**Kick-off: disinfection spraying service robot**

Our dealers supply airports and hospitals. They want a wheeled indoor robot that patrols a hall, sprays disinfectant to both sides, takes people's temperature by camera, and shows and speaks reminders. We plan 100 a year.

What it must do:
- Carry 8 litres (8 kg) of disinfectant and spray both sides without a break for at least 50 minutes. Staff aim each side by hand, without tools.
- Change the camera's height by at least 250 mm on patrol, and turn its view at least 80° to each side and 15° up and down.
- Offer a touch screen of at least 10 inches.
- Patrol at 0.3 m/s for 3 hours on a charge, over 5 mm sills and 1:12 ramps, with full tanks.
- Pass a 900 mm clear doorway when set for travel, and stand no taller than 1.45 m with the camera down.
- Weigh at most 65 kg dry, for van ramps.
- Charge at the dock that dealers already stock. The robot reverses onto two sprung contacts, 118 and 142 mm above the floor, which give 29.4 V at 8 A.
- Withstand its own mist and wiping with chlorine or peroxide cleaners.
- Have an emergency stop to ISO 13850 that ends all motion and spraying. Any contact with a person must stop the robot too.

Dealers repair it with hand tools. The battery and the spraying equipment must come out without opening the main body.

Parts and labour may cost €9,000 a robot, and all tooling together €40,000. We're a sheet-metal and machine shop. We can't pay for large moulds, and two fitters assemble every robot by hand.

## Design

**What the brief comes down to**

I plan for 53 kg dry and 61 kg filled, which is 598 N. On a 1:12 ramp that pulls back with 50 N. Patrol at 0.3 m/s with everything on is budgeted at 170 W, so 3 hours take 510 Wh. The hard conflicts are a camera that must rise above a low robot, liquid carried beside electronics, and a narrow base under a tall body.

**Staying upright and keeping grip**

1. *Two driven wheels on the cross axis, one castor in front and one behind.* The robot turns on the spot. Four corner castors would move the front support back from 205 to 145 mm, and they'd take the corners where the deck posts stand.

2. *Hub motors of 170 mm, direct drive.* The ramp needs 50 N × 0.085 m / 2 = 2.1 N·m a wheel, and each gives 5 N·m continuously and 12 at peak. Geared motors inboard would need the room of the battery: only about 50 mm is left between the pack and each swing arm. Spring-applied brakes are to hold the robot on a ramp; at the limit of 65 kg dry, with full tanks, each needs at least 2.6 N·m, still to be fixed with the motor's maker.

3. *Sprung drive wheels, tied together.* With four rigid contacts, a hollow would leave the driven wheels in the air. Each wheel hangs on a milled aluminium arm.
   - The coil gives 23 mm × 2.9 N/mm = 67 N and the rubber cushion 3 mm × 23 N/mm = 69 N.
   - They act 215 mm from the pivot and the wheel 160 mm, so the wheel gets 182 N. Its own 29 N makes about 210 N.
   - The ramp then needs a friction of only 50 / 420 = 0.12.
   - A 50 x 15 beam joins both arms, so the body can't roll on its springs.

**Energy from an existing dock**

4. *A seven-cell lithium-ion pack.* The dock's 29.4 V is seven cells at 4.2 V. At 25.9 V and 28 Ah the pack holds 725 Wh. It lies low between the wheels and slides out backward through a hatch with six screws. The same hatch carries two nickel-plated copper contacts at the dock's heights.

**A frame in storeys**

5. *Flat plates and sawn profile.* A 3 mm steel chassis plate with a welded skirt forms the bottom. Above it come the deck, the body floor and the bulkhead, all in 5 mm aluminium. In steel of that thickness these three would add about 11 kg, and by the tally of the pieces only about 6 kg are left to the limit of 65. Two 30 x 30 masts rise to 900 mm for the lift and the torso.

6. *A slit between base and body.* Four turned pillars leave a 20 mm gap all round, through which the laser scanner looks. The body is held on them by four M8 screws on a 240 mm square.

**Liquid outside the body**

7. *Two 4-litre tanks, one on each side.* One 8-litre tank inside would sit over the electronics, raise the weight and need the body opened for service. Each tank stands in a stainless holder that hangs from the bulkhead on three M5 screws. I estimate a full sprayer with its holder at nearly 8 kg, so the holder's foot presses on the body with 76 N × 114 / 182 = 48 N. The holders set the width: 787 mm.

8. *One pump and one 0.3 mm tip a side.* At 3 bar the jet leaves at 24.5 m/s. With a flow factor of 0.6 that is 0.0707 mm² × 24.5 m/s × 0.6 = 1.04 mL/s, so 4 litres last 64 minutes. The valve is shut without current. The wetted pieces, hoses apart, are HDPE, PVC, polypropylene, EPDM and stainless 316. A star knob clamps the wand anywhere from 8° to 130° from upright.

**A camera that rises**

9. *A lifting neck.* A tall fixed neck can't change height. Mine travels 300 mm on a profile rail, driven by a Tr12 x 3 screw. For 150 N the screw needs about 0.2 N·m, at a thread friction of 0.15, and the stepper holds 0.55 at standstill. At 25 mm/s it turns at 500 rpm and gives less, which is to be tested. That friction exceeds the thread's slope of 0.09, so the neck should stay up without power. Grease and shaking can bring the friction near that slope, so I must try it on patrol; if the neck sinks, the motor needs a brake. A belt would need a brake.

10. *Pan and tilt by two bus servos.* A 60 x 78 x 10 bearing carries the head's tipping load, so the pan servo only turns. A head of about 2 kg, 114 mm over the tilt axis, needs 19.6 N × 0.114 m × sin 22° = 0.84 N·m, and the tilt servo gives 1.5. Solid stops at 92° and 22° protect the leads.

**Covers without large moulds**

11. *Vacuum-formed ABS, 3 mm.* Injection moulds for covers over 500 mm wide would break the tooling budget. Both torso halves come off one tool. The lower body and the shoulder are formed as full rings and cut into like halves. The waist is flat sheet bent over a drum. Forming asks for draft and round edges. Small complex covers are sintered in PA12 and need no tool. The two speaker pods are injection moulded.

**Leads and stopping**

12. *Two plugs join body and base.* They pass through the body floor and are reached with the rear waist and lower covers off. Leads to the head run in a drag chain and through the hollow neck. The stop button or the bumper edge opens a two-channel safety relay, which cuts wheels, lift, servos and pumps. A separate button resets it.

**Making**
- Laser and bending: chassis, plates, brackets, control box, holders.
- Milling and turning: arms, forks, pillars, bearing seats, lance parts.
- Sawing: posts, struts, masts, cross beam.
- Rotational moulding: tanks and hoods.
- Bought: motors, servos, castors, rail, screw, pumps, battery, sensors, electronics.

**Assembly**
1. Fit castors, then the sprung wheel unit, to the chassis.
2. Add springs and the finished deck; fit the base cover.
3. Lower on the body floor with its electronics, bolt it and plug it in.
4. Slide on the lower covers; fit bulkhead and lift.
5. Hang the holders; close belly, waist and torso.
6. Fit pan unit, head and sprayers; slide in the battery.

For service, two thumb screws and one plug free each sprayer, which lifts out of its holder with its tank.

**Check**
- 8 litres: met, 2 × 4. Hand aiming: met.
- 50 minutes' spraying: to be tested; 64 calculated for the full 4 litres, less about 3 for what stays below the suction filter.
- Camera: met; 292 mm of lift between the limit switches, and 90° and 20° under control.
- Screen: met, 11.6 inches.
- Temperature by camera: not shown; the thermal camera's accuracy must be measured against a reference source. Spoken reminders: two 5 W loudspeakers, their loudness in a hall to be tested.
- 3 hours: to be tested; 725 / 170 = 4.3 hours if the budget holds.
- 0.3 m/s: met; it takes 0.3 / 0.085 = 3.5 rad/s, and 150 W at 5 N·m gives 30. Ramp: torque met, grip to be tested. At its foot the driven wheels hang 8.5 mm lower and press less, so the friction needed rises from 0.12 to about 0.2.
- 5 mm sill: to be tested. Each driven wheel needs at least 6 N·m, more as its cushion is squeezed. I expect that the robot can't back over 10 mm from rest.
- Doorway: met as drawn, 787 mm with the wands raised; to be checked again once the depth of the holders' edges is known. Height: met, 1308 mm.
- Mass: to be tested; 53 kg planned, but a tally of the pieces comes nearer 59. At that mass, with full tanks, the ramp takes 2.3 N·m a wheel.
- Dock: met for heights, voltage and current (8 A through a 10 A fuse). Its fingers must reach 14 mm past the bumper's edge, which is to be tested. Mist and cleaners: to be tested.
- Emergency stop to ISO 13850: to be tested, also for whether the head drops when its servo loses current; if so, the tilt needs a brake. The performance level, at least c, has yet to be worked out.
- Stop on any contact: missed. The bumper reaches a radius of 285 mm and the holders about 404. Only the scanner's stop field guards them, and a wand set level and drawn out reaches about 650 mm, beyond that field. Before release, both holders, their hoods and the filler necks that stand out behind them must get pressure-sensitive edges, and each wand a joint that yields to a push, all opening the safety relay. The bumper ends 75 mm above the floor, so a seated person's knee or an arm can meet the body over it: the body needs such edges in front and behind too, and how contact with the torso or head is to stop the robot is still open. The edges must be deeper than the robot's stopping distance, which has to be measured, and the doorway leaves 113 mm for both sides together.
- Service: met for battery and sprayers. The wheel driver under the deck needs the body lifted off; the body's weight must be worked out to show that dealers can do it by hand, or the driver must move.
- Cost: not costed; before release, parts and labour must be priced against €9,000 and all tooling against €40,000. Shared forming tools, sheet frames and bought drives serve it.

The narrow base is my main compromise. Toward a diagonal, with a castor trailing inward, the dry robot tips at 520 N × 0.139 m = 72 N·m. A person leaning on it can overturn it. So before release, castors and driven wheels must stand further out on a larger chassis; how far has to be worked out from a leaning person's push at the top of the torso. That costs mass, with about 6 kg left to the limit, and lets the driven wheels hang lower at the foot of a ramp, so their arms and springs need more travel. The model doesn't have these changes yet: it still shows the narrow base with the present arms and springs, and lacks the pressure-sensitive edges and the yielding wand joints.

design.py (build123d, millimetres) builds the pieces and their assembly, and ends with product, the parts list, where each made piece names the folder of its shop programs. Part 1 of 5:

FILE: design.py
"""Airport screening and spraying robot: wheeled base, screen torso, lifting pan-tilt camera head, two side sprayers."""
import functools
import math

from build123d import *


UP, DOWN, RIGHT, LEFT, BACK, FRONT = (0, 0, 1), (0, 0, -1), (1, 0, 0), (-1, 0, 0), (0, 1, 0), (0, -1, 0)


def at(x, y, z, way=UP):
    """A place whose own Z points that way."""
    return Location(Plane((x, y, z), z_dir=way))


def radial(radius, angle, z):
    """A place on a cylinder about Z, looking outward."""
    return Rot(0, 0, angle) * Location(Plane.YZ.offset(radius)) * Pos(0, z, 0)


def both(size):
    return -size, size


def corners(x, y):
    return [(u, v) for u in both(x) for v in both(y)]


def ring(radius, count, first=0):
    return [(radius * math.cos(a), radius * math.sin(a)) for a in (math.radians(first + 360 * k / count) for k in range(count))]


def level(points, z, way=UP):
    return [at(x, y, z, way) for x, y in points]


def behind(places, depth):
    """The same holes, seen from the far side of a wall that thick."""
    return [place * Pos(0, 0, -depth) * Rot(180, 0, 0) for place in places]


def ahead(places, height):
    return [place * Pos(0, 0, height) for place in places]


def within(frames, places):
    return [frame * place for frame in frames for place in places]


PITCH = {3: 0.5, 4: 0.7, 5: 0.8, 6: 1.0, 8: 1.25}
CLEAR = {3: 3.4, 4: 4.5, 5: 5.5, 6: 6.6, 8: 9.0}
CLINCH = {3: 4.2, 4: 5.4}  # holes for self-clinching nuts
INSERT_HOLE = 5  # for heat-set inserts M4
LEAD_IN = 0.4
SIDES = [Rot(0, 0, 0), Rot(0, 0, 180)]  # right, left

# ---- Skin
WALL = 3  # formed ABS covers
PRINT_WALL = 2
FORM_LEAN = 0.05  # draft of the torso halves
OVERRUN = 6  # a forming tool runs on beyond the trimmed edge
BOND, SEAM = 0.2, 0.5  # adhesive line; gap between covers
SKIRT_R, SKIRT_T, SKIRT_Z = 265, 1.5, (44, 124)
BUMPER_R, BUMPER_TOP = 285, 75
LIGHT_Z, LIGHT_ARC = (104, 121), 124
BASE_R, BASE_Z, BASE_EDGE = (271, 267), (122, 205), 16
BOWL_R, BOWL_Z, BOWL_EDGE, BOWL_OPENING = (262, 276), (225, 352), 10, 372  # parted from the shoulder at its widest and bonded
SHOULDER_R, SHOULDER_TOP, SHOULDER_EDGE, SHOULDER_OPENING = 274, 385, 20, 414
LAP_R, LAP_Z, LAP_TONGUE = 272.1, (344, 365), 4  # a strip backs that bond, and runs on by so many degrees into the other half of the cover
PORT_D, PORT_Z, SONAR_PITCH = 12, 364, 30  # ultrasonic senders and receivers
PORT_X = [SONAR_PITCH * (k - 1.5) for k in range(4)]
PORTS = [at(x, -BOWL_R[1], PORT_Z, FRONT) for x in PORT_X]
DOCK_WINDOW, DOCK_Z, DOCK_T = (75, 54, 6), 305, 6
BOWL_LEAN = math.degrees(math.atan2(BOWL_R[1] - BOWL_R[0], BOWL_Z[1] - BOWL_Z[0]))
DOCK = Pos(0, -BOWL_R[0] - (DOCK_Z - BOWL_Z[0]) * math.tan(math.radians(BOWL_LEAN)), DOCK_Z) * Rot(90 + BOWL_LEAN, 0, 0)
WAIST_R, WAIST_TOP = 235, 549.5  # the halves draw off under the belly's rim
TAPE, TAPE_GAP = (6, 2), 1.3  # foam tape under the waist and round the pods and the collar, squeezed by a third
HANGER_NOTCH, HANGER_SEAL_ARC, HANGER_SEAL_T, HANGER_SEAL_H = 32, 38, 4, 12  # foam strips under and over each hanger back its notch in the waist
VENT, VENT_Z = (166, 108), 462
CHIN_HALF, CHIN_Z = 84, (521, 549)
# Rows: height, half width, half depth, fullness (2 is an ellipse)
BELLY_Z = (550, 684)
BELLY = ((544, 247, 247, 2), (568, 242, 241, 2.02), (598, 226, 227, 2.25), (640, 209, 207, 2.7), (684, 198, 187, 3))
BELLY_EDGE, BELLY_OPENING = 6, 320
BELLY_WINDOW, BELLY_WINDOW_Z, PANE_LAP, PANE_T = (265, 72, 32), 602, 6, 2
PANE_X, PANE_Z = both(BELLY_WINDOW[0] / 2 + PANE_LAP), [BELLY_WINDOW_Z + z for z in both(BELLY_WINDOW[1] / 2 + PANE_LAP)]
TORSO = ((668, 198, 187, 3), (780, 176, 164, 3.3), (866, 159, 146, 3.6), (930, 145, 133, 3.8), (975, 135, 123, 3.9),
         (995, 127, 118, 3.8), (1009, 114, 109, 3.4), (1018, 96, 94, 2.7), (1022, 66, 66, 2))
TORSO_TOP, NECK_HOLE, TORSO_SECTIONS = 1022, 146, 34
COLLAR_D = NECK_HOLE - 2 * TAPE_GAP
TORSO_GAP, SEAM_WEB, SEAM_SEAL, SEAM_SLOT = 1.5, 2, (4.6, 10), 2.8  # an H section laps both halves, which squeeze its web
TORSO_SEAL, TORSO_SEAL_ROW = (6, 8), (BELLY_Z[1], 192.7, 181.5, 3.05)  # a foam kerb on the belly, on which the torso closes
SCREEN_TILT, SCREEN_Y, SCREEN_Z = 12, 141, 853
SCREEN = Pos(0, -SCREEN_Y, SCREEN_Z) * Rot(90 - SCREEN_TILT, 0, 0)  # the glass
SCREEN_LIT, SCREEN_CASE = (147, 259), (166, 274, 14)  # 11.6 inch
SCREEN_GASKET, SCREEN_GAP = 1.5, 1  # foam, squeezed by a third
SCREEN_OPENING, SCREEN_OPENING_Z = (190, 285, 20), 853
SURROUND_HALF, SURROUND_Z, SURROUND_ARCH = (101, 98), (707, 1009), 9
PANEL = Rot(0, 0, 180) * SCREEN  # rear control panel
PANEL_OPENING, PANEL_Z, PANEL_T = (146, 170, 20), 805, 4
STOP_AT, RESET_AT, KEY_AT, SERVICE_AT = Pos(0, -18, 0) * Rot(0, 0, 90), Pos(0, -64, 0) * Rot(0, 0, -90), Pos(22, -102, 0), Pos(-22, -102, 0)
POD_D, POD_WAY, POD_Z, POD_END = 76, 79.3, 822, 184
POD_SKIN_X, POD_SKIN_LEAN = 167.8, 11  # where a pod comes through the torso

CHASSIS_Z, CHASSIS_T = 46, 3
CHASSIS_TOP = CHASSIS_Z + CHASSIS_T
PLATE_T = 5  # deck, body floor and bulkhead
DECK_Z, DECK_R, DECK_HALF = 167, 255, 184
DECK_TOP = DECK_Z + PLATE_T
WHEEL_D, WHEEL_W, WHEEL_X = 170, 48, 215
AXLE_Z, AXLE_D, AXLE_FLATS = WHEEL_D / 2, 17, 15
ARM_X, ARM_W, ARM_H, ARM_L, ARM_SWING = 164, 24, 26, 234, (-5, 2)
PIVOT_Y, PIVOT_Z, PIN_D, BUSH_D = -160, 91, 12, 14
SPRING_Y, DROOP_Y, WHEEL_BUFFER = 55, 47, (20, 10)
BEAM, BEAM_Y, BEAM_HOLES = (2 * ARM_X + ARM_W, 50, 15), -75, both(16)  # ties the arms together, so that the body can't roll on its springs
CAP_T, CAP_SCREWS = 8, [(0, y) for y in both(17)]
FORK, FORK_GAP, FORK_SCREWS = (42, 30, 55), 26.4, [(x, 0) for x in both(11)]
ARMS = [Pos(x, PIVOT_Y, PIVOT_Z) for x in (ARM_X, -ARM_X)]
HUBS = [side * Pos(WHEEL_X, 0, AXLE_Z) * Rot(0, -90, 0) for side in SIDES]  # the axle points inward
ARM_TOP, BEAM_Z = PIVOT_Z + ARM_H / 2, PIVOT_Z - ARM_H / 2 - BEAM[2]
BEAM_SCREWS = [(x, BEAM_Y + y) for x in both(ARM_X) for y in BEAM_HOLES]
SPRING_WIRE, SPRING_D, SPRING_COILS, SPRING_FREE, SPRING_FITTED = 2.5, 30, 6.5, 86, DECK_Z - ARM_TOP  # 2.9 N/mm; it keeps the wheel down in a dip
CUSHION, CUSHION_SQUEEZE = (20, 25), 3
CASTOR_Y, CASTOR_D, CASTOR_H, CASTOR_TRAIL, CASTOR_HOLES = 205, 65, 88, 22, corners(23, 23)  # they swivel just inside the skirt
CASTOR_WAY, CASTOR_MOUTH = 122, (56, 24, 2)
CASTORS = [Pos(0, y, 0) for y in both(CASTOR_Y)]
BRIDGE_T, BRIDGE_HOLES = 3, corners(86, 20)
PROFILE, PROFILE_CORE, PROFILE_BORE = 30, 12, 6.8  # 30 x 30 profile, slot 8
POSTS = corners(120, 120)  # the body bolts on a 240 square
BATTERY, BATTERY_Y, BATTERY_Z = (200, 276, 65), 48, 100  # it slides out backward over the castor
BATTERY_SEAT = Pos(0, BATTERY_Y, BATTERY_Z)
BATTERY_FRONT, BATTERY_BACK = (BATTERY_Y + y for y in both(BATTERY[1] / 2))
BATTERY_PAD, BATTERY_GAP = 6, 4  # foam, squeezed by a third
KEEPER_Y, KEEPER_LEG = BATTERY_BACK + BATTERY_GAP, 24
KEEPER_SCREWS = [(x, KEEPER_Y + 14) for x in both(78)]
HATCH_R, HATCH_Z, HATCH_ARC = SKIRT_R + 2 * SKIRT_T, (BUMPER_TOP + 1, 168), 127
DOORWAY_Z, DOORWAY_ARC, NOTCH_W = 92, 120, 12  # in the skirt; width of the cut in the base cover
NOTCH_PATH = [ring(HATCH_R, 1, 90 + k * (HATCH_ARC - 1.8) / 2)[0] for k in (-1, 0, 1)]
HATCH_SCREWS = [radial(HATCH_R, 90 + a, z) for turn, z in ((61.8, 113), (61.8, 84), (22, 84)) for a in both(turn)]
STRAP_T, STRAP_HOLES = 2, [(x, y) for x in both(115) for y in (-70, 88)]
STANDS, STAND_HALF = [radial(196, 90 + a, 127) for a in both(48)], 56  # power unit and motion controller face the hatch
STAND_FEET = [at(x, CHASSIS_TOP - STANDS[0].position.Z, 14, BACK) for x in both(30)]
CLIFF_HOLES = corners(56, 248) + [ring(252, 1, angle)[0] for angle in (334, 206)]  # on both quarters of each castor, and ahead of each wheel
COVER_POSTS = corners(150, 170)
LASER_Y, LASER_HOLES = -215, corners(24, 24)
LASER_NOTCH, LASER_NOTCH_AT, PILLAR_WAY = (56, 78, 14), Pos(0, LASER_Y - 11, BASE_Z[1]), 26
PLUG_SLOT, PLUG_SLOT_Y = (42, 92, 6), 135
PLUGS = [(0, PLUG_SLOT_Y + y) for y in both(20)]  # power, signals: the sockets stay on the base, and the body's plugs go in through its floor
SOCKET_D, SOCKET_FLANGE, SOCKET_TAIL, SOCKET_TOP, PLUG_Z, PLUG_WAY = 20, (24, 3), 12, 15, (5, 45), 28
SOCKET_BRIDGE, SOCKET_FEET = (36, 82), [(0, PLUG_SLOT_Y + y) for y in both(54)]
SOCKET_GASKET, SOCKET_GAP = 3, 2  # foam, squeezed by a third
KERB_W, KERB_H, PILLAR_SEAL = 8, 8, (21.6, 38, 3)  # foam, keeps run-off out of the base
SONARS = [radial(SKIRT_R + SKIRT_T, 270 - a, 90) for a in both(55)]
CHARGE_Z, CHARGE_FACE, CHARGE_DEEP, CHARGE_BOSS, CONTACT = 130, 271, 21, (88, 50, 3), (80, 18, 4)
CONTACTS = [Pos(0, CHARGE_FACE, CHARGE_Z + z) * Rot(-90, 0, 0) for z in both(12)]
CONTACT_SCREWS, COUNTERSINK = level([(x, 0) for x in both(31)], 0), 9.2
CHARGE_SCREWS = [radial(HATCH_R, 90 + a, CHARGE_Z) for a in both(11.5)]
SKIRT_LEADS = [radial(SKIRT_R + SKIRT_T, 235, 112), radial(SKIRT_R + SKIRT_T, 132, 60)]  # light strip, bumper

# ---- Body frame
FLOOR_Z, FLOOR_R = BOWL_Z[0] + WALL, 215
FLOOR_TOP, SOCKET_Z = FLOOR_Z + PLATE_T, FLOOR_Z - SOCKET_GAP
BRACKET_T, BOX_T, BOX_LID_T, FILTER_T = 2, 2, 1.5, 3
BOWL_SCREWS, THICK_WASHER = [ring(198, 1, angle)[0] for angle in (210, 245, 295, 330)], (8.4, 21, 4)
BULKHEAD_Z, BULKHEAD_R = 536, 229
BULKHEAD_TOP = BULKHEAD_Z + PLATE_T
MAST_X, MAST_Y, MAST_TOP = 55, 105, 900
MAST_FRONT, MAST_BACK, MAST_SIDE = MAST_Y - PROFILE / 2, MAST_Y + PROFILE / 2, MAST_X + PROFILE / 2
MASTS, STRUTS = [(x, MAST_Y) for x in both(MAST_X)], [(x, -60) for x in both(160)]
GUSSETS, GUSSET_HOLE, GUSSET_T = [Pos(x, MAST_BACK, z) for z in (FLOOR_TOP, BULKHEAD_TOP) for x in both(MAST_X)], 18, 4
BELLY_POSTS, BELLY_POST_D, BELLY_POST_L = corners(135, 125), 12, BELLY_Z[1] - WALL - BULKHEAD_TOP
TAB_T, TAB_LEG, TAB_W, TAB_HOLE = 2, 22, 16, 15
TAB_ANGLES, TAB_R = (215, 325, 35, 145), WAIST_R - WALL - 0.15  # clear of the holders
UPPER_TABS = [Rot(0, 0, a) * Pos(TAB_R, 0, BULKHEAD_Z) * Rot(0, 180, 0) for a in TAB_ANGLES]
LOWER_TABS = [Rot(0, 0, a) * Pos(TAB_R, 0, SHOULDER_TOP) * Rot(0, 0, 180) for a in TAB_ANGLES]
TAB_FOOT, TAB_SIDE = at(TAB_HOLE, 0, 0, DOWN), at(0, 0, TAB_HOLE, LEFT)
WAIST_SCREWS = [radial(WAIST_R, a, z) for a in TAB_ANGLES[:2] for z in (SHOULDER_TOP + TAB_HOLE, BULKHEAD_Z - TAB_HOLE)]
PUMP_SOCKETS = [radial(WAIST_R, 90 + a, 470) for a in both(42)]
FLOOR_VENTS = [(x, 20) for x in both(164)]
ANTENNA = Pos(-100, -125, BULKHEAD_TOP)
SENSOR_WALL_Y, SENSOR_FEET = -226, [(x, -196) for x in both(50)]
DEPTH_WALL_Y, DEPTH_FEET = -160, [(x, -138) for x in both(30)]
SENSOR_SEAT = Pos(0, SENSOR_WALL_Y, DOCK_Z) * Rot(90, 0, 0)
DOCK_SENSOR = SIDES[1] * SENSOR_SEAT  # astern, over the charging contacts
SONAR_PAIRS = [Pos(x, SENSOR_WALL_Y, PORT_Z) * Rot(90, 0, 0) for x in both(SONAR_PITCH)]
CAMERA_DIP, CAMERA_KNEE, CAMERA_REACH = 35, 11, 19
CAMERA_LEAN = Pos(0, CAMERA_KNEE, BRACKET_T) * Rot(CAMERA_DIP, 0, 0) * Pos(0, CAMERA_REACH, 0)
FLOOR_CAMERA = SENSOR_SEAT * CAMERA_LEAN  # looks down through the front window
DEPTH_CAMERA = Pos(0, DEPTH_WALL_Y, BELLY_WINDOW_Z) * Rot(90, 0, 0)
SENSOR_HOLES = level([(x, 0) for x in both(24)], 0, DOWN)
BOX_HALF, BOX_Y, BOX_DEEP, BOX_TOP = 142, -25, 80, 483  # BOX_Y: the inner face of its back
BOX_POSTS = [at(x, BOX_Y, z, FRONT) for x in both(130) for z in (284, 420)]
BOX_FEET = [(x, y) for x in both(100) for y in (-45, -90)]
BOX_WINDOW, BOX_WINDOW_Z, BOX_SEAM_Z, BOX_INLET_Z = (108, 26, 8), 361, 332, 270
BOX_WINDOWS = [Pos(80, BOX_Y, BOX_WINDOW_Z) * Rot(90, 0, 0), Pos(-50, -84, BOX_TOP)]  # cables to the rear and to the torso
GUARD_X, GUARD_Y, GUARD_TOP, GUARD_T = (-124, 13.5), (-17, 4), 425, 1.5  # fences the drag chain's lane off from the leads behind the box
GUARD_FEET = [(x, 18) for x in (-104, -12)]
FAN, FAN_HOLES = Pos(95, -68, BOX_TOP), corners(25, 25)
BOARD, BOARD_HOLES, BOARD_STAND = (110, 80, 1.6), corners(50, 35), 8
BOARD_SEAT = Pos(60, BOX_Y, 420) * Rot(90, 0, 0)
BOARD_PLUGS = {"J1": (-30, -32), "J2": (-10, -32), "J3": (10, -32), "J4": (30, -32),
               "J5": (-30, 32), "J6": (-6, 32), "J7": (29, 32), "J8": (39, 32), "J10": (13, 32), "J11": (-48, 16),
               "J12": (48, 20), "J13": (48, 9), "J14": (48, -3), "J15": (-48, -1), "J16": (48, -16)}
BATTERY_PAIR_X = -2  # the battery's cores take the first two of J1's three ways
EAR_T = 4
# Bought electronics: place, length, width, height, sockets in a row, rows
MODULES = {
    "Wheel driver": (Pos(0, -136, DECK_Z) * Rot(180, 0, 0), 130, 76, 30, 6, 2),
    "Power unit": (STANDS[0], 84, 70, 32, 4, 2),
    "Motion controller": (STANDS[1], 84, 70, 22, 6, 2),
    "Computer": (Pos(-35, BOX_Y, 298) * Rot(90, 0, 0), 150, 92, 40, 7, 2),
    "Safety relay": (Pos(95, BOX_Y, 294) * Rot(90, 0, 90), 70, 45, 42, 3, 2),
    "Router": (Pos(-72, BOX_Y, 432) * Rot(90, 0, 0), 80, 50, 24, 3, 1),
    "Voice module": (Pos(-72, BOX_Y, 376) * Rot(90, 0, 0), 76, 36, 20, 5, 1),
    "Converter 12 V": (Pos(75, 22, FLOOR_TOP), 74, 50, 30, 2, 1),
    "Converter 5 V": (Pos(75, 68, FLOOR_TOP), 60, 34, 20, 2, 1),
    "Converter 24 V": (Pos(-62, 60, FLOOR_TOP), 60, 34, 20, 3, 1),
    "Stepper driver": (Pos(68, BOX_Y + BOX_T, 420) * Rot(-90, 0, 0), 86, 55, 22, 5, 1),
}
SIDE_SCREW_Z, PANEL_SCREW_Z, POD_EARS = (760, 880), (745, 865), both(48)
SCREEN_SCREWS = [(x, y) for x in both(88.5) for y in (-90, 70)]
SURROUND_SCREWS = [(x, 102) for x in both(88.5)]
VESA = corners(37.5, 37.5)  # VESA 75
MICROPHONE = Pos(-89, -112, -4)

STROKE, LEAD = 300, 3
LIFT_T, LIFT_Z = 6, (488, 980)
LIFT_Y = MAST_FRONT - LIFT_T
LIFT_SCREW_Z = (499, 700, 885)
RAIL_L, RAIL_MID, RAIL_H, RAIL_PITCH = 420, 725, 16, 40  # miniature profile rail, size 15
RAIL_HOLES = [(0, RAIL_PITCH * k) for k in range(-5, 6)]
RAIL = Pos(0, LIFT_Y, RAIL_MID) * Rot(90, 0, 0)
CARRIAGES, CARRIAGE_HOLES = [Pos(0, LIFT_Y, z) * Rot(90, 0, 0) for z in (540, 602)], corners(12.5, 10)
SLIDE_Y, SLIDE_W, SLIDE_T, SLIDE_ARM = LIFT_Y - RAIL_H, 38, 12, (60, 14)
SPINDLE = Pos(44, 62, 0)
SPINDLE_BACK = LIFT_Y - SPINDLE.position.Y
MOTOR_Z, MOTOR_BLOCK_T, MOTOR_HOLES, MOTOR_PILOT = 554, 8, corners(15.5, 15.5), 22.1  # NEMA 17
THRUST_Z, THRUST_H, THRUST_D, THRUST_W, THRUST_BORE, THRUST_SCREWS = 601, 17, 22, 7, 18, corners(15, 9)
THRUST_TOP = THRUST_Z + THRUST_H
MOTOR_BLOCK_SCREWS = [at(x, SPINDLE_BACK, MOTOR_BLOCK_T / 2, BACK) for x in both(9)]
THRUST_BLOCK_SCREWS = [at(x, SPINDLE_BACK, 5, BACK) for x in both(14)]
FOOT_Z, FOOT_T, SPIGOT_H, SPIGOT_LEAD_IN = 635, 15, 18, 0.8
FOOT_POCKET, FOOT_FLOOR, FOOT_CABLE_D = 96, 13, 16
FOOT_SCREWS = level([(x, y) for x in both(11) for y in (20, 40)], 0, DOWN)
NUT_D, NUT_WAY, NUT_HOLES = 18, 18.5, ring(12.5, 4, 10)
CHAIN_Y, CHAIN_X, CHAIN_Z = -11, -110, 468
CHAIN_HOLES = [(x, CHAIN_Y) for x in both(17)]
NECK_D, NECK_WALL, NECK_Z = 120, 2, (FOOT_Z + FOOT_T, 1068)
NECK_SEAT, NECK_SEAT_DEEP = 117, 23
SPIGOT_D = NECK_SEAT - 0.2
NECK_SCREW_ANGLES, NECK_SCREW_Z = (30, 150, 210, 330), (659, 1056)
CROWN_Z, CROWN_T, CROWN_BORE = 965, 12, 124
CROWN_SCREWS = [at(x, LIFT_Y, CROWN_T / 2, BACK) for x in (-52, -15, 22)]
COLLAR_SCREWS, WIPER_T, WIPER_SQUEEZE = ring(68, 4, 0), 4, 0.8
BUFFER_X, BUFFER_Y, BUFFER = -30, LIFT_Y - 15, 15
STOP_BLOCK, LIMIT_EARLY = (16, 25, 30), 4  # the switches trip that far before the buffers
LIMITS = [Pos(-52, LIFT_Y, FOOT_Z + rise) * Rot(90, 0, 0) for rise in (LIMIT_EARLY, FOOT_T + STROKE - LIMIT_EARLY)]
LIMIT_HOLES = [(0, y) for y in both(14)]

PAN_Z, PAN_BEARING = 1071, (60, 78, 10)  # top of the bearing; bore, outside, width
PAN_HOUSING_H, HUB_TOP = 25, 6
RETAINER_SCREWS, SERVO_PLATE_SCREWS, HUB_SCREWS = ring(45, 4), [(x, 32) for x in both(32)], corners(18, 12)
HUB_CABLE_Y, HUB_CABLE_D = -20, 14  # a camera's 9 mm plug passes beside two leads; slit bushes go in afterwards
PAN_STOP, PAN_LUG_ARC, PAN_LUG_H = 92, 12, 10  # a lug in the post cover meets two pins, 2 degrees beyond the controller's limits
PAN_PIN, PAN_PIN_R, PAN_PIN_SUNK, PAN_PIN_HOLE = (3, 16), 54.5, 8, 8.5
PAN_PINS = [Rot(0, 0, a) * Pos(0, -PAN_PIN_R, 0) for a in both(PAN_STOP + PAN_LUG_ARC / 2 + math.degrees(math.asin(PAN_PIN[0] / 2 / PAN_PIN_R)))]
TILT_STOP, TILT_LUG_X, TILT_LUG_W, TILT_LUG_Z = 22, 17, 10, (54, 64)  # two lugs on the dome meet the walls of the head's channel likewise
CABLE_SLOT = (HUB_CABLE_D, 62, 5)  # in the dome; the leads stay clear of its ends at both stops
SERVO_HOLES, HORN_D, HORN_H, HORN_HOLES = [(x, y) for x in both(10.5) for y in (15, 30)], 22, 5, ring(8, 4)
PAN_SERVO = Pos(0, 0, PAN_Z - PAN_HOUSING_H - 3)
TILT_Z = 1132
TILT = Pos(0, 0, TILT_Z)
CRADLE_HALF, CRADLE_T = 41, 3
TILT_SERVO = Location(Plane((CRADLE_HALF - CRADLE_T, 0, 0), FRONT, RIGHT))
IDLER = Location(Plane((-CRADLE_HALF, 0, 0), BACK, LEFT))
IDLER_SCREWS, IDLER_H, CRADLE_BORE = ring(15.5, 3, 90), 8, 24  # both cheeks are reamed in line; a setting sleeve over its horn centres the servo
TRUNNION_D, TENON, YOKE_SCREWS = 25, (9, 5, 2.5), ring(9, 4, 45)  # the yoke drops over both tenons, which place and clock it
POST_SCREWS = [at(x, y, -30, (x, 0, 0)) for x in both(CRADLE_HALF) for y in both(25)]
YOKE_HALF, YOKE_T, YOKE_W, YOKE_TOP = 64, 3, 50, 68
CHANNEL_HALF = YOKE_W / 2 + 0.3  # the yoke's channel under the head
YOKE_FACES = [side * Location(Plane.YZ.offset(YOKE_HALF)) for side in SIDES]
ARM_COVER_X, ARM_COVER_R, ARM_COVER_TOP, ARM_COVER_SCREWS = 72, 38, 72, [(0, 19), (0, 48)]
HEAD_Z, HEAD_SEAM, HEAD_FLOOR, HEAD_SCREWS = 113.5, 45, 73, corners(27, 13)  # from the tilt axis
HEAD = ((-2, 59, 61.5, 2.5), (50, 60, 62.5, 2.5), (100, 59.5, 62, 2.6), (111, 58, 60.5, 2.6), (117, 54, 56.5, 2.6))
HEAD_BACK = ((-2, 59, 61.5, 2.5), (14, 57, 59.5, 2.5), (29, 49, 51, 2.4), (38, 35, 37, 2.2), (41, 20, 21, 2))
FACE_Y = HEAD_SEAM - HEAD[-1][0]
FACE, FACE_Z, FACE_T = (90, 90, 32), 106, 3
LENSES, LENS_D = [(20, 4), (-20, 4)], 22  # thermal, visible
CAMERA_WALL_Y = -32
CAMERAS = [Pos(x, CAMERA_WALL_Y, FACE_Z + z) * Rot(90, 0, 0) for x, z in LENSES]
CAMERA_HOLES = level([(0, y) for y in both(12)], 0, DOWN)
HEAD_BOSSES = [at(x, HEAD_SEAM, HEAD_Z, BACK) for x in both(48)]

# ---- Sprayers: X points outward, Z up the leaning holder
HOLDER_LEAN = 7
HOLDER = Pos(338, 0, 330) * Rot(0, -HOLDER_LEAN, 0)
HOLDERS = within(SIDES, [HOLDER])
HOLDER_HALF, HOLDER_H, HOLDER_R, HOLDER_T, HANGER_T = (56, 114), 244, 28, 1, 2
HOLDER_CHEEK = [(-60, 0), (-60, 52), (-68, 68), (-89, 71), (-70, 227), (-60, 226), (-60, HOLDER_H)]
HOLDER_WINDOW = [(-46, 14), (32, 14), (-33, 104)]
HANGER_HALF, HANGER_BEND, HANGER_FALL = 60, 238, 5  # outside the waist it slopes away, and sheds what drips from the belly
HANGER_SCREWS, HOLDER_REST = [(208, y) for y in (-44, 0, 44)], at(-HOLDER_HALF[0], 0, 36, RIGHT)
TANK_HALF, TANK_Z, TANK_WALL, TANK_TOP, TANK_MOUTH = (53, 112), (HANGER_T, 210), 3, 225, 50
TANK_NECK, NECK_PITCH, NECK_THREAD = 75.18, 2.309, (213, 221)  # G2½
RING_THREAD = (216, 222)
FILLER_NECK, FILLER_PITCH = 48, 4.23  # neck finish SPI 48-400
TANKS = [holder * side for holder, side in zip(HOLDERS, SIDES)]  # both fillers are at the back
FILLER, FILLER_BORE, FILLER_FLANGE = Pos(0, TANK_HALF[1], 178), 32, 46
FILLER_MOUTH, FILLER_THREAD = Pos(0, 33, 48), 10
FILLER_HOLE = ([FILLER * Rot(-90, 0, 0)], FILLER_BORE, TANK_WALL)
GASKET_D, GASKET_T, GASKET_SQUEEZE = 68, 3, 0.5
LID_COLLAR_Z, LID_COLLAR_D, LID_COLLAR_FLANGE, LID_COLLAR_SUNK = TANK_TOP + GASKET_T - GASKET_SQUEEZE, 60, (71.5, 3.5), 7
RING_SEAT = LID_COLLAR_Z + LID_COLLAR_FLANGE[1]  # the screw ring draws the collar down on the gasket
LID_GROOVE = (TANK_MOUTH - 0.1, LID_COLLAR_D + 0.1)
LID_Z, LID_T, LID_SETTING = RING_SEAT + 3, 12, 4  # open slots take up the scatter of the tank's height
LID_TOP = LID_Z + LID_T
LID_SCREWS = [at(HOLDER_HALF[0], y, LID_Z + 5, RIGHT) for y in both(58)]
DIP_Y, DIP_D, DIP_WALL, DIP_SEAT, DIP_Z, FLOAT_Y = 13, 8, 1, 7.9, (22, LID_TOP + 16), -11
LID_PLAY, LID_VENT, REDUCER_L = 0.2, Pos(16, 0, LID_TOP), 38
PUMP, VALVE, PUMP_FEET = Pos(0, -48, LID_TOP), Pos(0, 54, LID_TOP), [(x, 0) for x in both(27)]
VALVE_FEET = [(0, y) for y in both(20)]
HOOD = ((244, 51, 103, 3.2, -2), (275, 55, 101, 3, -8), (315, 59, 94, 2.7, -16), (355, 58, 84, 2.4, -24),
        (383, 49, 73, 2.3, -27), (399, 33, 60, 2.4, -26), (405, 16, 46, 2.8, -24))
HOOD_TOP, HOOD_CROWN, HOOD_WALL, HOOD_EDGE = HOOD[-1][0], HOOD[-1][4], 4, 6
HOOD_OPENING, HOOD_OPENING_AT, HOOD_SCREWS = (72, 150, 12), Pos(0, 5, LID_TOP), [(x - 2, y) for x, y in corners(14, 88)]
SADDLE, SADDLE_T, SADDLE_SEAT, SADDLE_SCREWS = (36, 92, 14), 9, 4, [Pos(HOOD_CROWN + x, y, HOOD_TOP) for x, y in corners(5.5, 33)]
HOSE_Z, LEAD_Y = LID_TOP + 14, -62
HOOD_HOLES = [(ahead(level(HOOD_SCREWS, LID_TOP, DOWN) + SADDLE_SCREWS, 1), 5, HOOD_WALL + 2),  # places, diameter, depth
              ([at(52, VALVE.position.Y, HOSE_Z, RIGHT)], 8, 16), ([at(-60, LEAD_Y, HOSE_Z, LEFT)], 6, 16)]
WAND_LEAN, WAND_SWING, WAND_OFFSET = 38, (-30, 92), 28
WAND = Pos(224, 0, 760) * Rot(0, WAND_LEAN, 0)  # Z runs along the lance
WANDS = within(SIDES, [WAND])
KNOB = Pos(WAND_OFFSET, 0, 4) * Rot(90, 0, 0)
CLAMP_HALF, CLAMP_EYE, KNOB_D, KNOB_WASHER = 7, 24, 25, (6.4, 18, 1.6)
KNOB_NUT = behind([KNOB], 2 * CLAMP_HALF)[0]
GRIP_Z, SLEEVE_Z, SLEEVE_D, SLEEVE_BORE, GLAND_Z = (-16, 42), (14, 158), 14, 10, (141, 168)
GLAND_WASHER, PACKING, PACKING_SQUEEZE = (8.3, 12.7, 1), (7.8, 12.4, 7), 1  # bore, outside, length
PACKING_Z = SLEEVE_Z[1] + GLAND_WASHER[2]
O_RING, O_RING_GROOVE, O_RING_SEAT = (11.5, 1.5), (12, 143.5, 145.5), (14.3, GLAND_Z[0], 148)  # seals the nut on the sleeve, in a seat that clears the tap
GRIP_GROOVE, GRIP_SEAT_Z = (O_RING_GROOVE[0], 27, 29), 24  # a second O-ring seals the sleeve in the grip's smooth mouth
GLAND_SEAT = PACKING_Z + PACKING[2] - PACKING_SQUEEZE
LANCE_D, LANCE_WALL, LANCE_RUN, LANCE_BEND, LANCE_R, LANCE_TIP, LANCE_THREAD = 8, 1.5, 214, 16, 25, 25, 8
LANCE_Z, LANCE_OUT = 28, (0, 58)  # how far the right and the left lance are drawn out
LANCES = [wand * Pos(0, 0, LANCE_Z + out) for wand, out in zip(WANDS, LANCE_OUT)]
NOZZLE = Pos(-LANCE_R, 0, LANCE_RUN) * Rot(0, -LANCE_BEND, 0) * Pos(LANCE_R, 0, LANCE_TIP - LANCE_THREAD)
NOZZLE_L, RING_L, RUN_OUT = 19, 8, 2
PORT_THREAD, PORT_PITCH, PORT_CORE, PORT_DEEP, GRIP_BORE = 9.73, 0.907, 8.8, 8, 5  # G1/8
FINE, SLEEVE_THREAD, GLAND_BORE, RING_BORE, TIP_THREAD = 1, (11, 12.5), LANCE_D + 0.5, LANCE_D + 0.1, 5  # FINE: pitch of M8 x 1 and M14 x 1; the gland nut slides over the lance's bend

# ---- Turned outlines: (diameter, height), from the lower end up
PILLAR_H = FLOOR_Z - DECK_TOP
PILOT_D, PILOT_L, PILOT_HOLE, PILOT_FREE = 11.8, 3.5, 12, 14  # a pilot in the deck, and one in the body's floor
PILLAR = [(6.4, -22), (8, -21.2), (8, -PILOT_L), (PILOT_D - 1, -PILOT_L), (PILOT_D, 0.5 - PILOT_L), (PILOT_D, 0), (23, 0), (24, 0.5), (24, PILLAR_H - 0.5), (23, PILLAR_H),
          (PILOT_D, PILLAR_H), (PILOT_D, PILLAR_H + PILOT_L - 0.5), (PILOT_D - 1, PILLAR_H + PILOT_L)]
PILLAR_RELIEF, TOMMY_HOLE = (6.2, -PILOT_L - 3, -PILOT_L), ([at(12, 0, 14, RIGHT)], 6, 24)
PIVOT_PIN = [(10.4, -46), (PIN_D - 0.04, -45.2), (PIN_D - 0.04, 0), (17, 0), (17, 2.5), (16, 3)]
PIN_GROOVE = (9, -FORK[0] - 1.3, -FORK[0] - 0.1)
SPRING_POST_L = SPRING_FITTED - CUSHION[1] + CUSHION_SQUEEZE
SPRING_POST = [(20, -SPRING_POST_L), (21, 1.5 - SPRING_POST_L), (21, -0.5), (20, 0)]
PAN_HOUSING = [(SPIGOT_D - 2, -PAN_HOUSING_H), (SPIGOT_D, 1 - PAN_HOUSING_H), (SPIGOT_D, -3), (NECK_D, -3), (NECK_D, 0)]
PAN_SEAT = [(80, -PAN_HOUSING_H), (80, -12.5), (74, -12.5), (74, -PAN_BEARING[2]), (PAN_BEARING[1], -PAN_BEARING[2]), (PAN_BEARING[1], -0.5), (PAN_BEARING[1] + 1, 0)]
PAN_HUB = [(21, -23), (22, -22.5), (22, -20.5), (58.4, -20.5), (PAN_BEARING[0], -19.7), (PAN_BEARING[0], 0), (65, 0), (65, HUB_TOP - 0.5), (64, HUB_TOP)]
HUB_GROOVE, HUB_WELL = (57, -15.15, -13), (23, 21)
PAN_SPACER = (60.1, 66, 3)  # brings the circlip out into the wide bore, where it can be spread
DRIVE_TRUNNION = [(TRUNNION_D - 0.6, -1.5), (TRUNNION_D, -1.2), (TRUNNION_D, 17.5), (TRUNNION_D - 1, 18)]
HORN_SEAT, HORN_SCREW_WAY = [(HORN_D + 0.65, -1.5), (HORN_D + 0.05, -1.2), (HORN_D + 0.05, 0)], (6, 10)
IDLER_TRUNNION = [(9, 0), (10, 0.5), (10, 5.8), (12, 5.8), (12, 12), (TRUNNION_D, 12), (TRUNNION_D, 19.5), (TRUNNION_D - 1, 20)]  # floats 0.8 for the yoke to pass
IDLER_HOUSING = [(CRADLE_BORE - 1, -2.5), (CRADLE_BORE - 0.04, -2), (CRADLE_BORE - 0.04, 0), (37, 0), (38, 0.5), (38, IDLER_H - 0.5), (37, IDLER_H)]
IDLER_SEAT = [(19.6, -2.5), (18.99, -2.2), (18.99, 5), (16, 5), (16, IDLER_H)]
GRIP = [(24, GRIP_Z[0]), (26, GRIP_Z[0] + 1), (26, 26), (21, GRIP_Z[1])]
SLEEVE_SEAT = SLEEVE_Z[0] - RUN_OUT  # the nose stops on the floor of the grip's bore
LANCE_SLEEVE = [(12.6, SLEEVE_SEAT), (12.6, SLEEVE_Z[0]), (SLEEVE_D, SLEEVE_Z[0] + 0.7), (SLEEVE_D, SLEEVE_Z[1] - 0.7), (12.6, SLEEVE_Z[1])]
GLAND_NUT = [(20, GLAND_Z[0]), (21, GLAND_Z[0] + 0.5), (21, GLAND_Z[1] - 3), (17, GLAND_Z[1])]
STOP_RING = [(9.4, 0), (9.8, 0.2), (9.8, RING_L)]
NOZZLE_BODY = [(12, 0), (13, 0.5), (13, NOZZLE_L - 3), (10, NOZZLE_L)]
LID_COLLAR = [(LID_COLLAR_FLANGE[0], LID_COLLAR_Z), (LID_COLLAR_FLANGE[0], RING_SEAT), (LID_COLLAR_D, RING_SEAT),
              (LID_COLLAR_D, LID_Z + LID_COLLAR_SUNK - 0.5), (LID_COLLAR_D - 1, LID_Z + LID_COLLAR_SUNK)]


# ---- Features, used inside BuildPart and BuildSketch
CUT, KEEP = Mode.SUBTRACT, Mode.INTERSECT


def block(xs, ys, zs, mode=Mode.ADD):
    with Locations((sum(xs) / 2, sum(ys) / 2, sum(zs) / 2)):
        Box(xs[1] - xs[0], ys[1] - ys[0], zs[1] - zs[0], mode=mode)


def boss(places, d, height, mode=Mode.ADD):
    with Locations(*places):
        Cylinder(d / 2, height, align=(Align.CENTER, Align.CENTER, Align.MIN), mode=mode)


def disc(d, z0, z1, mode=Mode.ADD):
    boss([Pos(0, 0, z0)], d, z1 - z0, mode)


def drill(places, d, depth):
    boss(ahead(places, -depth), d, depth, CUT)


def seat(places, d, depth):
    """A bore with a lead-in."""
    with Locations(*places):
        CounterSinkHole(d / 2, d / 2 + LEAD_IN, depth, 90)


def tap(places, d, depth):
    """A blind thread, and the core hole that runs on three pitches below it."""
    drill(places, d, depth)
    drill(places, round(d - PITCH[d], 1), depth + 3 * PITCH[d])


def rounds(points, d, mode=CUT):
    with Locations(*points):
        Circle(d / 2, mode=mode)


def window(points, wide, high, radius, mode=CUT):
    with Locations(*points):
        RectangleRounded(wide, high, radius, mode=mode)


def pad(places, wide, high, radius, z0, z1, mode=Mode.ADD):
    """A block with round corners, from z0 to z1 on each place."""
    with BuildSketch(Plane.XY.offset(z0)) as outline:
        RectangleRounded(wide, high, radius)
    solid = extrude(outline.sketch, z1 - z0, mode=Mode.PRIVATE)
    with Locations(*places):
        add(solid, mode=mode)


def hexagon(flats, z0, z1, mode=Mode.ADD):
    with BuildSketch(Plane.XY.offset(z0)) as outline:
        RegularPolygon(flats / 2, 6, major_radius=False)
    extrude(outline.sketch, z1 - z0, mode=mode)


def turned(outline, mode=Mode.ADD):
    with BuildSketch(Plane.XZ) as half:
        Polygon((0, outline[0][1]), *[(d / 2, z) for d, z in outline], (0, outline[-1][1]), align=None)
    revolve(half.sketch, Axis.Z, mode=mode)


def hoop(radii, zs, arc=360, first=0, edge=0, mode=Mode.ADD):
    """A ring or part of one about Z, with its outer edges rounded by edge."""
    with BuildSketch(Plane.XZ.rotated((0, 0, first))) as section:
        with Locations((sum(radii) / 2, sum(zs) / 2)):
            Rectangle(radii[1] - radii[0], zs[1] - zs[0])
        if edge:
            fillet(section.vertices().group_by(Axis.X)[-1], edge)
    revolve(section.sketch, Axis.Z, arc, mode=mode)


def groove(d, z0, z1):
    hoop((d / 2, d / 2 + 2), (z0, z1), mode=CUT)


def bent(plane, line, thickness, width, radius=None):
    """A bent strip, centred on the plane; the sheet lies to the left of the line, and the inside radius is one thickness."""
    radius, line = radius or thickness, [Vector(p) for p in line]
    ways = [(b - a).normalized() for a, b in zip(line, line[1:])]
    lefts = [Vector(-w.Y, w.X) for w in ways]
    other = [p + (a + b) * (thickness / (1 + a.dot(b))) for p, a, b in zip(line, lefts[:1] + lefts, lefts + lefts[-1:])]
    outer = [a.cross(b).Z > 0 for a, b in zip(ways, ways[1:])]
    with BuildSketch(plane.offset(-width / 2)) as section:
        with BuildLine():
            FilletPolyline(line, radius=[radius + thickness * o for o in outer])
            FilletPolyline(other, radius=[radius + thickness * (not o) for o in outer])
            Line(line[0], other[0])
            Line(line[-1], other[-1])
        make_face()
    extrude(section.sketch, width, dir=plane.z_dir)


def facing(z):
    """A place on the robot's axis that looks to the front."""
    return Pos(0, 0, z) * Rot(90, 0, 0)


def even(rows, count):
    """Rows at even steps, on curves that pass through the given ones and never overshoot them."""
    steps = [math.hypot(b[0] - a[0], max(abs(b[1] - a[1]), abs(b[2] - a[2]))) for a, b in zip(rows, rows[1:])]
    rates = [[(v - u) / h for u, v in zip(a, b)] for a, b, h in zip(rows, rows[1:], steps)]
    slopes = [rates[0], *([2 * p * q / (p + q) if p * q > 0 else 0 for p, q in zip(a, b)] for a, b in zip(rates, rates[1:])), rates[-1]]
    out = []
    for i in range(count):
        s, k = i * sum(steps) / (count - 1), 0
        while k < len(steps) - 1 and s > steps[k]:
            s, k = s - steps[k], k + 1
        t, h = s / steps[k], steps[k]
        out.append([(1 + 2 * t) * (1 - t) ** 2 * a + t * (1 - t) ** 2 * h * p + t * t * (3 - 2 * t) * b + t * t * (t - 1) * h * q
                    for a, b, p, q in zip(rows[k], rows[k + 1], slopes[k], slopes[k + 1])])
    return out


def skin_point(row, angle, lean):
    z, wide, deep, full, shift = (*row, 0)[:5]
    c, s = math.cos(math.radians(angle)), math.sin(math.radians(angle))
    r = (abs(c) ** full + abs(s) ** full) ** (-1 / full)
    return Vector(shift + (wide + lean * deep * r * s) * r * c, deep * r * s, z)


@functools.cache
def skin(rows, count, inset=0.0, half=False):
    """A smooth solid along Z, lofted through count sections on the rows, its faces moved in by inset.
    A fifth number in a row shifts it along X. half: the side toward -Y, with draft, and a little more."""
    angles = [174 + 8 * k for k in range(25)] if half else [97 + 11.25 * k for k in range(32)]
    grid = [[skin_point(row, a, FORM_LEAN * half) for a in angles] for row in even(rows, count)]
    sections = []
    for i, row in enumerate(grid):
        points = []
        for k, point in enumerate(row):
            after, before = (min(k + 1, len(row) - 1), max(k - 1, 0)) if half else ((k + 1) % len(row), k - 1)
            rise = (grid[min(i + 1, count - 1)][k] - grid[max(i - 1, 0)][k]).normalized()
            moved = point - (row[after] - row[before]).cross(rise).normalized() * inset
            if i in (0, count - 1):
                end = point.Z - inset * bool(i)
                moved = moved + rise * ((end - moved.Z) / rise.Z)
            points.append(moved)
        curve = Edge.make_spline(points, periodic=not half, parameters=list(range(len(points) + (not half))))
        sections.append(Wire([curve, Edge.make_line(points[-1], points[0])] if half else [curve]))
    return Solid.make_loft(sections)


def torso_body(inset=0.0):
    return skin(TORSO, TORSO_SECTIONS, inset, True)


@functools.cache
def belly_body(inset=0.0):
    solid = skin(BELLY, 10, inset)
    return solid.fillet(BELLY_EDGE - inset, solid.edges().group_by(Axis.Z)[-1])


def dish(rim, crown, edge, inset=0):
    """A round forming from its open rim (radius, z) to its flat crown; with inset, the room in it, which runs past the rim."""
    way, slope = math.copysign(1, crown[1] - rim[1]), (crown[0] - rim[0]) / (crown[1] - rim[1])
    ends = [(rim[0] + slope * (z - rim[1]) - inset, z) for z in (crown[1] - way * inset, rim[1] - way * OVERRUN * bool(inset))]
    with BuildPart() as body:
        with BuildSketch(Plane.XZ):
            with BuildLine():
                FilletPolyline((0, ends[0][1]), *ends, radius=edge - inset)
                Polyline(ends[1], (0, ends[1][1]), (0, ends[0][1]))
            make_face()
        revolve(axis=Axis.Z)
    return body.part.rotate(Axis.Z, 45)


BASE_DISH = ((BASE_R[0], BASE_Z[0]), (BASE_R[1], BASE_Z[1]), BASE_EDGE)
BOWL_DISH = ((BOWL_R[1], BOWL_Z[1]), (BOWL_R[0], BOWL_Z[0]), BOWL_EDGE)
SHOULDER_DISH = ((BOWL_R[1], BOWL_Z[1] + BOND / 2), (SHOULDER_R, SHOULDER_TOP), SHOULDER_EDGE)


# ---- Covers
def astern(arc):
    """The arc and the first angle of a hoop that is centred on the back."""
    return arc, 90 - arc / 2


def front_half():
    block(both(300), (-300, -SEAM / 2), (0, 1100), KEEP)


def make_skirt():
    with BuildPart() as skirt:
        hoop((SKIRT_R, SKIRT_R + SKIRT_T), SKIRT_Z, 359.9, 10)  # rolled, with a welded seam
        hoop((SKIRT_R - 1, HATCH_R), (DOORWAY_Z, SKIRT_Z[1]), *astern(DOORWAY_ARC), mode=CUT)
        drill(HATCH_SCREWS, CLINCH[4], 5)
        drill(SONARS, 20, 5)
        drill(SKIRT_LEADS, 8, 5)
    return skirt.part


def make_base_cover():
    with BuildPart() as cover:
        add(dish(*BASE_DISH))
        add(dish(*BASE_DISH, WALL), mode=CUT)
        pad([LASER_NOTCH_AT], *LASER_NOTCH, -40, 1, CUT)
        pad([Pos(0, PLUG_SLOT_Y, BASE_Z[1])], *PLUG_SLOT, -5, 1, CUT)
        drill(level(POSTS, BASE_Z[1]), PILLAR_WAY, WALL)
        drill(level(COVER_POSTS, BASE_Z[1]), CLEAR[4], WALL)
        with BuildSketch(Plane.XY.offset(HATCH_Z[1] + SEAM)):  # for the hatch
            SlotArc(Edge.make_three_point_arc(*NOTCH_PATH), NOTCH_W)
        extrude(amount=-60, mode=CUT)
    return cover.part


def make_lower_body():
    with BuildPart() as bowl:
        add(dish(*BOWL_DISH))
        add(dish(*BOWL_DISH, WALL), mode=CUT)
        disc(BOWL_OPENING, BOWL_Z[0], FLOOR_Z, CUT)
        front_half()  # front and back are alike; their seams lie behind the holders
        drill(level(BOWL_SCREWS, FLOOR_Z), INSERT_HOLE, WALL)
        pad([DOCK], *DOCK_WINDOW, -12, 2, CUT)
    return bowl.part


def make_dock_window():
    with BuildPart() as pane:
        pad([Pos()], DOCK_WINDOW[0] - BOND, DOCK_WINDOW[1] - BOND, DOCK_WINDOW[2], -DOCK_T, 0)
    return pane.part


def make_shoulder():
    with BuildPart() as shoulder:
        add(dish(*SHOULDER_DISH))
        add(dish(*SHOULDER_DISH, WALL), mode=CUT)
        disc(SHOULDER_OPENING, SHOULDER_TOP - WALL, SHOULDER_TOP, CUT)
        front_half()
        drill(ahead(within(LOWER_TABS[:2], [TAB_FOOT]), WALL), CLEAR[4], WALL)
        drill(PORTS, PORT_D, 14)
    return shoulder.part


def make_lap_strip():
    with BuildPart() as strip:
        hoop((LAP_R - WALL, LAP_R), LAP_Z, 179.5, 180 + LAP_TONGUE)
        hoop((LAP_R - 5, LAP_R + 1), (PORT_Z - PORT_D / 2 - 1, LAP_Z[1]), 24, 258, mode=CUT)
    return strip.part


def waist_half():
    with BuildPart() as waist:
        hoop((WAIST_R - WALL, WAIST_R), (SHOULDER_TOP + TAPE_GAP, WAIST_TOP), 179.8, 180.1)
        for side in (180, 360):  # the holders' hangers pass here
            hoop((WAIST_R - 5, WAIST_R + 2), (BULKHEAD_TOP - 2, WAIST_TOP), HANGER_NOTCH, side - HANGER_NOTCH / 2, mode=CUT)
        drill(WAIST_SCREWS, CLEAR[4], 5)
    return waist.part


def make_waist_front():
    return waist_half()


def make_waist_back():
    with BuildPart() as waist:
        add(waist_half())
        step = math.degrees((VENT[0] - 4) / WAIST_R) / 15
        slots = [radial(WAIST_R, 270 + step * (k - 7.5), VENT_Z + z) for k in range(16) for z in both(VENT[1] / 4 + 2)]
        pad(slots, 4, VENT[1] / 2 - 4, 1.5, -5, 1, CUT)  # air vent
        drill(within(SIDES[1:], PUMP_SOCKETS), 12.2, 5)
    return waist.part

def make_vent_filter():
    with BuildPart() as mat:
        hoop((WAIST_R - WALL - FILTER_T, WAIST_R - WALL), [VENT_Z + z for z in both(VENT[1] / 2 + 10)], *astern(math.degrees((VENT[0] + 20) / WAIST_R)))
    return mat.part


def make_hanger_seal():
    with BuildPart() as seal:
        hoop((BULKHEAD_R, BULKHEAD_R + HANGER_SEAL_T), (0, HANGER_SEAL_H), HANGER_SEAL_ARC, -HANGER_SEAL_ARC / 2)
    return seal.part


def make_chin():
    with BuildPart() as chin:
        hoop((WAIST_R + 0.1, WAIST_R + 7), (CHIN_Z[0] - 2, CHIN_Z[1]), 60, 240)
        with BuildSketch(Plane.XZ):
            with BuildLine():
                ThreePointArc((-CHIN_HALF, CHIN_Z[1] - 3), (0, CHIN_Z[0]), (CHIN_HALF, CHIN_Z[1] - 3))
                Polyline((CHIN_HALF, CHIN_Z[1] - 3), (CHIN_HALF, CHIN_Z[1] + 1), (-CHIN_HALF, CHIN_Z[1] + 1), (-CHIN_HALF, CHIN_Z[1] - 3))
            make_face()
            SlotArc(Edge.make_three_point_arc((-44, CHIN_Z[0] + 19), (0, CHIN_Z[0] + 14), (44, CHIN_Z[0] + 19)), 8, mode=CUT)
        extrude(amount=300, mode=KEEP)
    return chin.part


def make_belly():
    with BuildPart() as belly:
        add(belly_body())
        split(bisect_by=Plane.XY.offset(BELLY_Z[0]))
        add(belly_body(WALL), mode=CUT)
        disc(BELLY_OPENING, BELLY_Z[1] - 5, BELLY_Z[1] + 1, CUT)
        drill(level(BELLY_POSTS, BELLY_Z[1]), CLEAR[5], 5)
        pad([facing(BELLY_WINDOW_Z)], *BELLY_WINDOW, 100, 300, CUT)
    return belly.part


def make_belly_window():
    with BuildPart() as pane:
        add(skin(BELLY, 10, WALL + BOND))
        block(PANE_X, (-300, -100), PANE_Z, KEEP)
        add(skin(BELLY, 10, WALL + BOND + PANE_T), mode=CUT)
    return pane.part


@functools.cache
def torso_half():
    with BuildPart() as half:
        add(torso_body())
        block(both(300), (-300, -TORSO_GAP / 2), (BELLY_Z[1] + SEAM, 1100), KEEP)
        add(torso_body(WALL), mode=CUT)
        disc(NECK_HOLE, TORSO_TOP - 20, TORSO_TOP + 5, CUT)
        boss([at(-250, 0, POD_Z, RIGHT)], POD_WAY, 500, CUT)
    return half.part


def make_torso_front():
    with BuildPart() as cover:
        add(torso_half())
        pad([facing(SCREEN_OPENING_Z)], *SCREEN_OPENING, 80, 250, CUT)
    return cover.part


def make_torso_back():
    with BuildPart() as cover:
        add(torso_half())
        pad([facing(PANEL_Z)], *PANEL_OPENING, 80, 250, CUT)
    return cover.part


@functools.cache
def seam_seals():
    """The two lengths of H section on one side of the torso, below and above the pod."""
    with BuildPart() as seal:
        with BuildLine(Plane.XZ) as path:
            Spline([(wide, z) for z, wide, *_ in even(TORSO, TORSO_SECTIONS)])
        edge = path.line.edge()
        with BuildSketch(Plane(edge @ 0, (edge % 0).cross(Vector(BACK)), edge % 0)):
            with Locations((WALL - SEAM_SLOT / 2, 0)):
                Rectangle(*SEAM_SEAL)
                with GridLocations(1, SEAM_SEAL[1] + SEAM_WEB, 1, 2):
                    Rectangle(SEAM_SLOT, SEAM_SEAL[1], mode=CUT)
        sweep(path=edge)
        split(bisect_by=Plane.XY.offset(BELLY_Z[1] + TORSO_SEAL[1] - SEAM))  # it stands on the kerb, and the seam drains outside that
        disc(NECK_HOLE, TORSO_TOP - 20, TORSO_TOP + 5, CUT)
        boss([at(0, 0, POD_Z, RIGHT)], POD_WAY, 250, CUT)
    return seal.solids().sort_by(Axis.Z)


def make_side_seal():
    return seam_seals()[0]


def make_top_seal():
    return seam_seals()[1]


def make_torso_seal():
    z, wide, deep, full = TORSO_SEAL_ROW
    with BuildPart() as seal:
        with BuildSketch(Plane.XY.offset(z)):
            for inset, mode in ((0, Mode.ADD), (TORSO_SEAL[0], CUT)):
                with BuildLine():
                    Spline([skin_point((0, wide - inset, deep - inset, full), angle, FORM_LEAN) for angle in range(180, 361, 10)])
                    mirror(about=Plane.XZ)
                make_face(mode=mode)
        extrude(amount=TORSO_SEAL[1], dir=UP)
    return seal.part


def inlay(outline, opening, z, depth):
    """A plug for an opening in a torso half, with a flange of that outline that lies on the skin."""
    with BuildPart() as under:
        add(torso_body(-BOND))
        pad([facing(z)], opening[0] - 2 * BOND, opening[1] - 2 * BOND, opening[2], 60, 250, CUT)
    with BuildPart() as plug:
        extrude(outline, 250, dir=FRONT)
        split(bisect_by=Plane(SCREEN).offset(-depth))
        add(torso_body(-BOND - 2), mode=KEEP)
        add(under.part, mode=CUT)
    return plug.part


def make_screen_surround():
    (low, high), (bottom, top) = SURROUND_HALF, SURROUND_Z
    with BuildSketch(Plane.XZ) as outline:
        with BuildLine():
            Polyline((-high, top - SURROUND_ARCH), (-low, bottom), (low, bottom), (high, top - SURROUND_ARCH))
            ThreePointArc((high, top - SURROUND_ARCH), (0, top), (-high, top - SURROUND_ARCH))
        make_face()
        fillet(outline.vertices().group_by(Axis.Y)[-1], 32)
        fillet(outline.vertices().group_by(Axis.Y)[0], 20)
    with BuildPart() as surround:
        add(inlay(outline.sketch, SCREEN_OPENING, SCREEN_OPENING_Z, SCREEN_CASE[2]))
        pad([SCREEN], *SCREEN_LIT, 6, 0, 20, CUT)
        pad([SCREEN], SCREEN_CASE[0] + 1, SCREEN_CASE[1] + 1, 4, -20, SCREEN_GAP, CUT)
        drill(within([SCREEN], level(SCREEN_SCREWS + SURROUND_SCREWS, -SCREEN_CASE[2], DOWN)), 5, 8)
        drill(ahead([SCREEN * MICROPHONE], 5), 6.1, 20)
        boss([SCREEN * MICROPHONE], 3.5, 20, CUT)
    return surround.part


def make_screen_gasket():
    with BuildPart() as gasket:
        with BuildSketch():
            RectangleRounded(*SCREEN_CASE[:2], 4)
            RectangleRounded(*SCREEN_LIT, 6, mode=CUT)
        extrude(amount=SCREEN_GASKET)
    return gasket.part


def make_control_panel():
    wide, high, radius = PANEL_OPENING
    with BuildSketch(Plane.XZ) as outline:
        window([(0, PANEL_Z)], wide + 12, high + 12, radius + 6, Mode.ADD)
    with BuildPart() as recess:
        pad([facing(PANEL_Z)], wide - 8, high - 8, radius - 4, 60, 250)
        split(bisect_by=Plane(SCREEN))
    feet = [at(x, -MAST_BACK, z, FRONT) for x in both(MAST_X) for z in PANEL_SCREW_Z]
    with BuildPart() as panel:
        add(inlay(outline.sketch, PANEL_OPENING, PANEL_Z, PANEL_T))
        boss(feet, 17, 50)
        add(recess.part, mode=CUT)
        boss(feet, CLEAR[5], 60, CUT)
        boss(ahead(feet, 4), 11, 60, CUT)
        drill(within([SCREEN], [STOP_AT, KEY_AT, RESET_AT]), 22.3, PANEL_T)  # IEC 60947-5-1, 22 mm
        drill([SCREEN * SERVICE_AT], 20.3, PANEL_T)
    return panel.part


POD_L, POD_WALL, SPEAKER_HOLES = POD_END - MAST_SIDE - BRACKET_T, 2.5, corners(21, 21)
SPEAKER_Z, POD_NOTCH, MEMBRANE = POD_L - 14, 9, (53, 0.3)
PODS = [side * Pos(0, 0, POD_Z) * Location(Plane.YZ.offset(MAST_SIDE + BRACKET_T)) for side in SIDES]


def pod_body(inset=0):
    with BuildPart() as body:
        turned([(POD_D + 4 - 2 * inset, 0), (POD_D - 2 * inset, POD_L - inset)])
        fillet(body.edges().group_by(Axis.Z)[-1], 8 - inset)
    return body.part


def make_speaker_pod():
    with BuildPart() as pod:
        add(pod_body())
        pad([Pos()], 2 * POD_EARS[1] + 14, 18, 6, 0, POD_WALL)
        add(pod_body(POD_WALL), mode=CUT)
        with Locations(*level(SPEAKER_HOLES, SPEAKER_Z)):
            Cone(2.9, 3.1, POD_L - SPEAKER_Z - 2, align=(Align.CENTER, Align.CENTER, Align.MIN))
        drill(level([(x, 0) for x in POD_EARS], POD_WALL), CLEAR[4], POD_WALL)
        boss(level(SPEAKER_HOLES, SPEAKER_Z), 2.3, 9.5, CUT)
        with BuildSketch(Plane.XZ):  # for the lead
            Trapezoid(9, POD_NOTCH, 80, align=(Align.CENTER, Align.MIN))
        extrude(amount=POD_D, mode=CUT)
        for k in range(-3, 4):  # sound slots
            pad([Pos(0, 6.5 * k, POD_L)], 48 - 2 * k * k, 3, 1.4, -4, 1, CUT)
    return pod.part


def make_pod_seal():
    wall = Plane(PODS[0].inverse() * Pos(POD_SKIN_X, 0, POD_Z) * Rot(0, 90 - POD_SKIN_LEAN, 0))
    with BuildPart() as tape:
        add(pod_body(-TAPE[1]))
        split(bisect_by=wall, keep=Keep.BOTTOM)
        split(bisect_by=wall.offset(-TAPE[0]))
        add(pod_body(), mode=CUT)
    return tape.part


def make_speaker_membrane():  # keeps spray out of the sound slots
    with BuildPart() as membrane:
        disc(MEMBRANE[0], -MEMBRANE[1], 0)
    return membrane.part


def make_collar_seal():
    return make_ring(COLLAR_D, COLLAR_D + 2 * TAPE[1], TAPE[0])


def make_neck_collar():
    low, band = CROWN_Z + CROWN_T, TORSO_TOP - TAPE[0] - 1
    with BuildPart() as collar:
        turned([(NECK_HOLE - 1, low), (NECK_HOLE - 1, low + 8), (130, low + 8), (130, band), (COLLAR_D, band),
                (COLLAR_D, TORSO_TOP), (154, TORSO_TOP), (154, TORSO_TOP + 1.5), (142, TORSO_TOP + 3)])
        disc(NECK_D + 4, low, TORSO_TOP + 3, CUT)
        disc(136, TORSO_TOP - 1, TORSO_TOP + 3, CUT)  # seat of the wiper
        boss(level(COLLAR_SCREWS, low), 4, 6, CUT)
    return collar.part


def make_wiper():
    with BuildPart() as wiper:
        hoop((NECK_D / 2 - WIPER_SQUEEZE, 67.8), (0, WIPER_T))
    return wiper.part
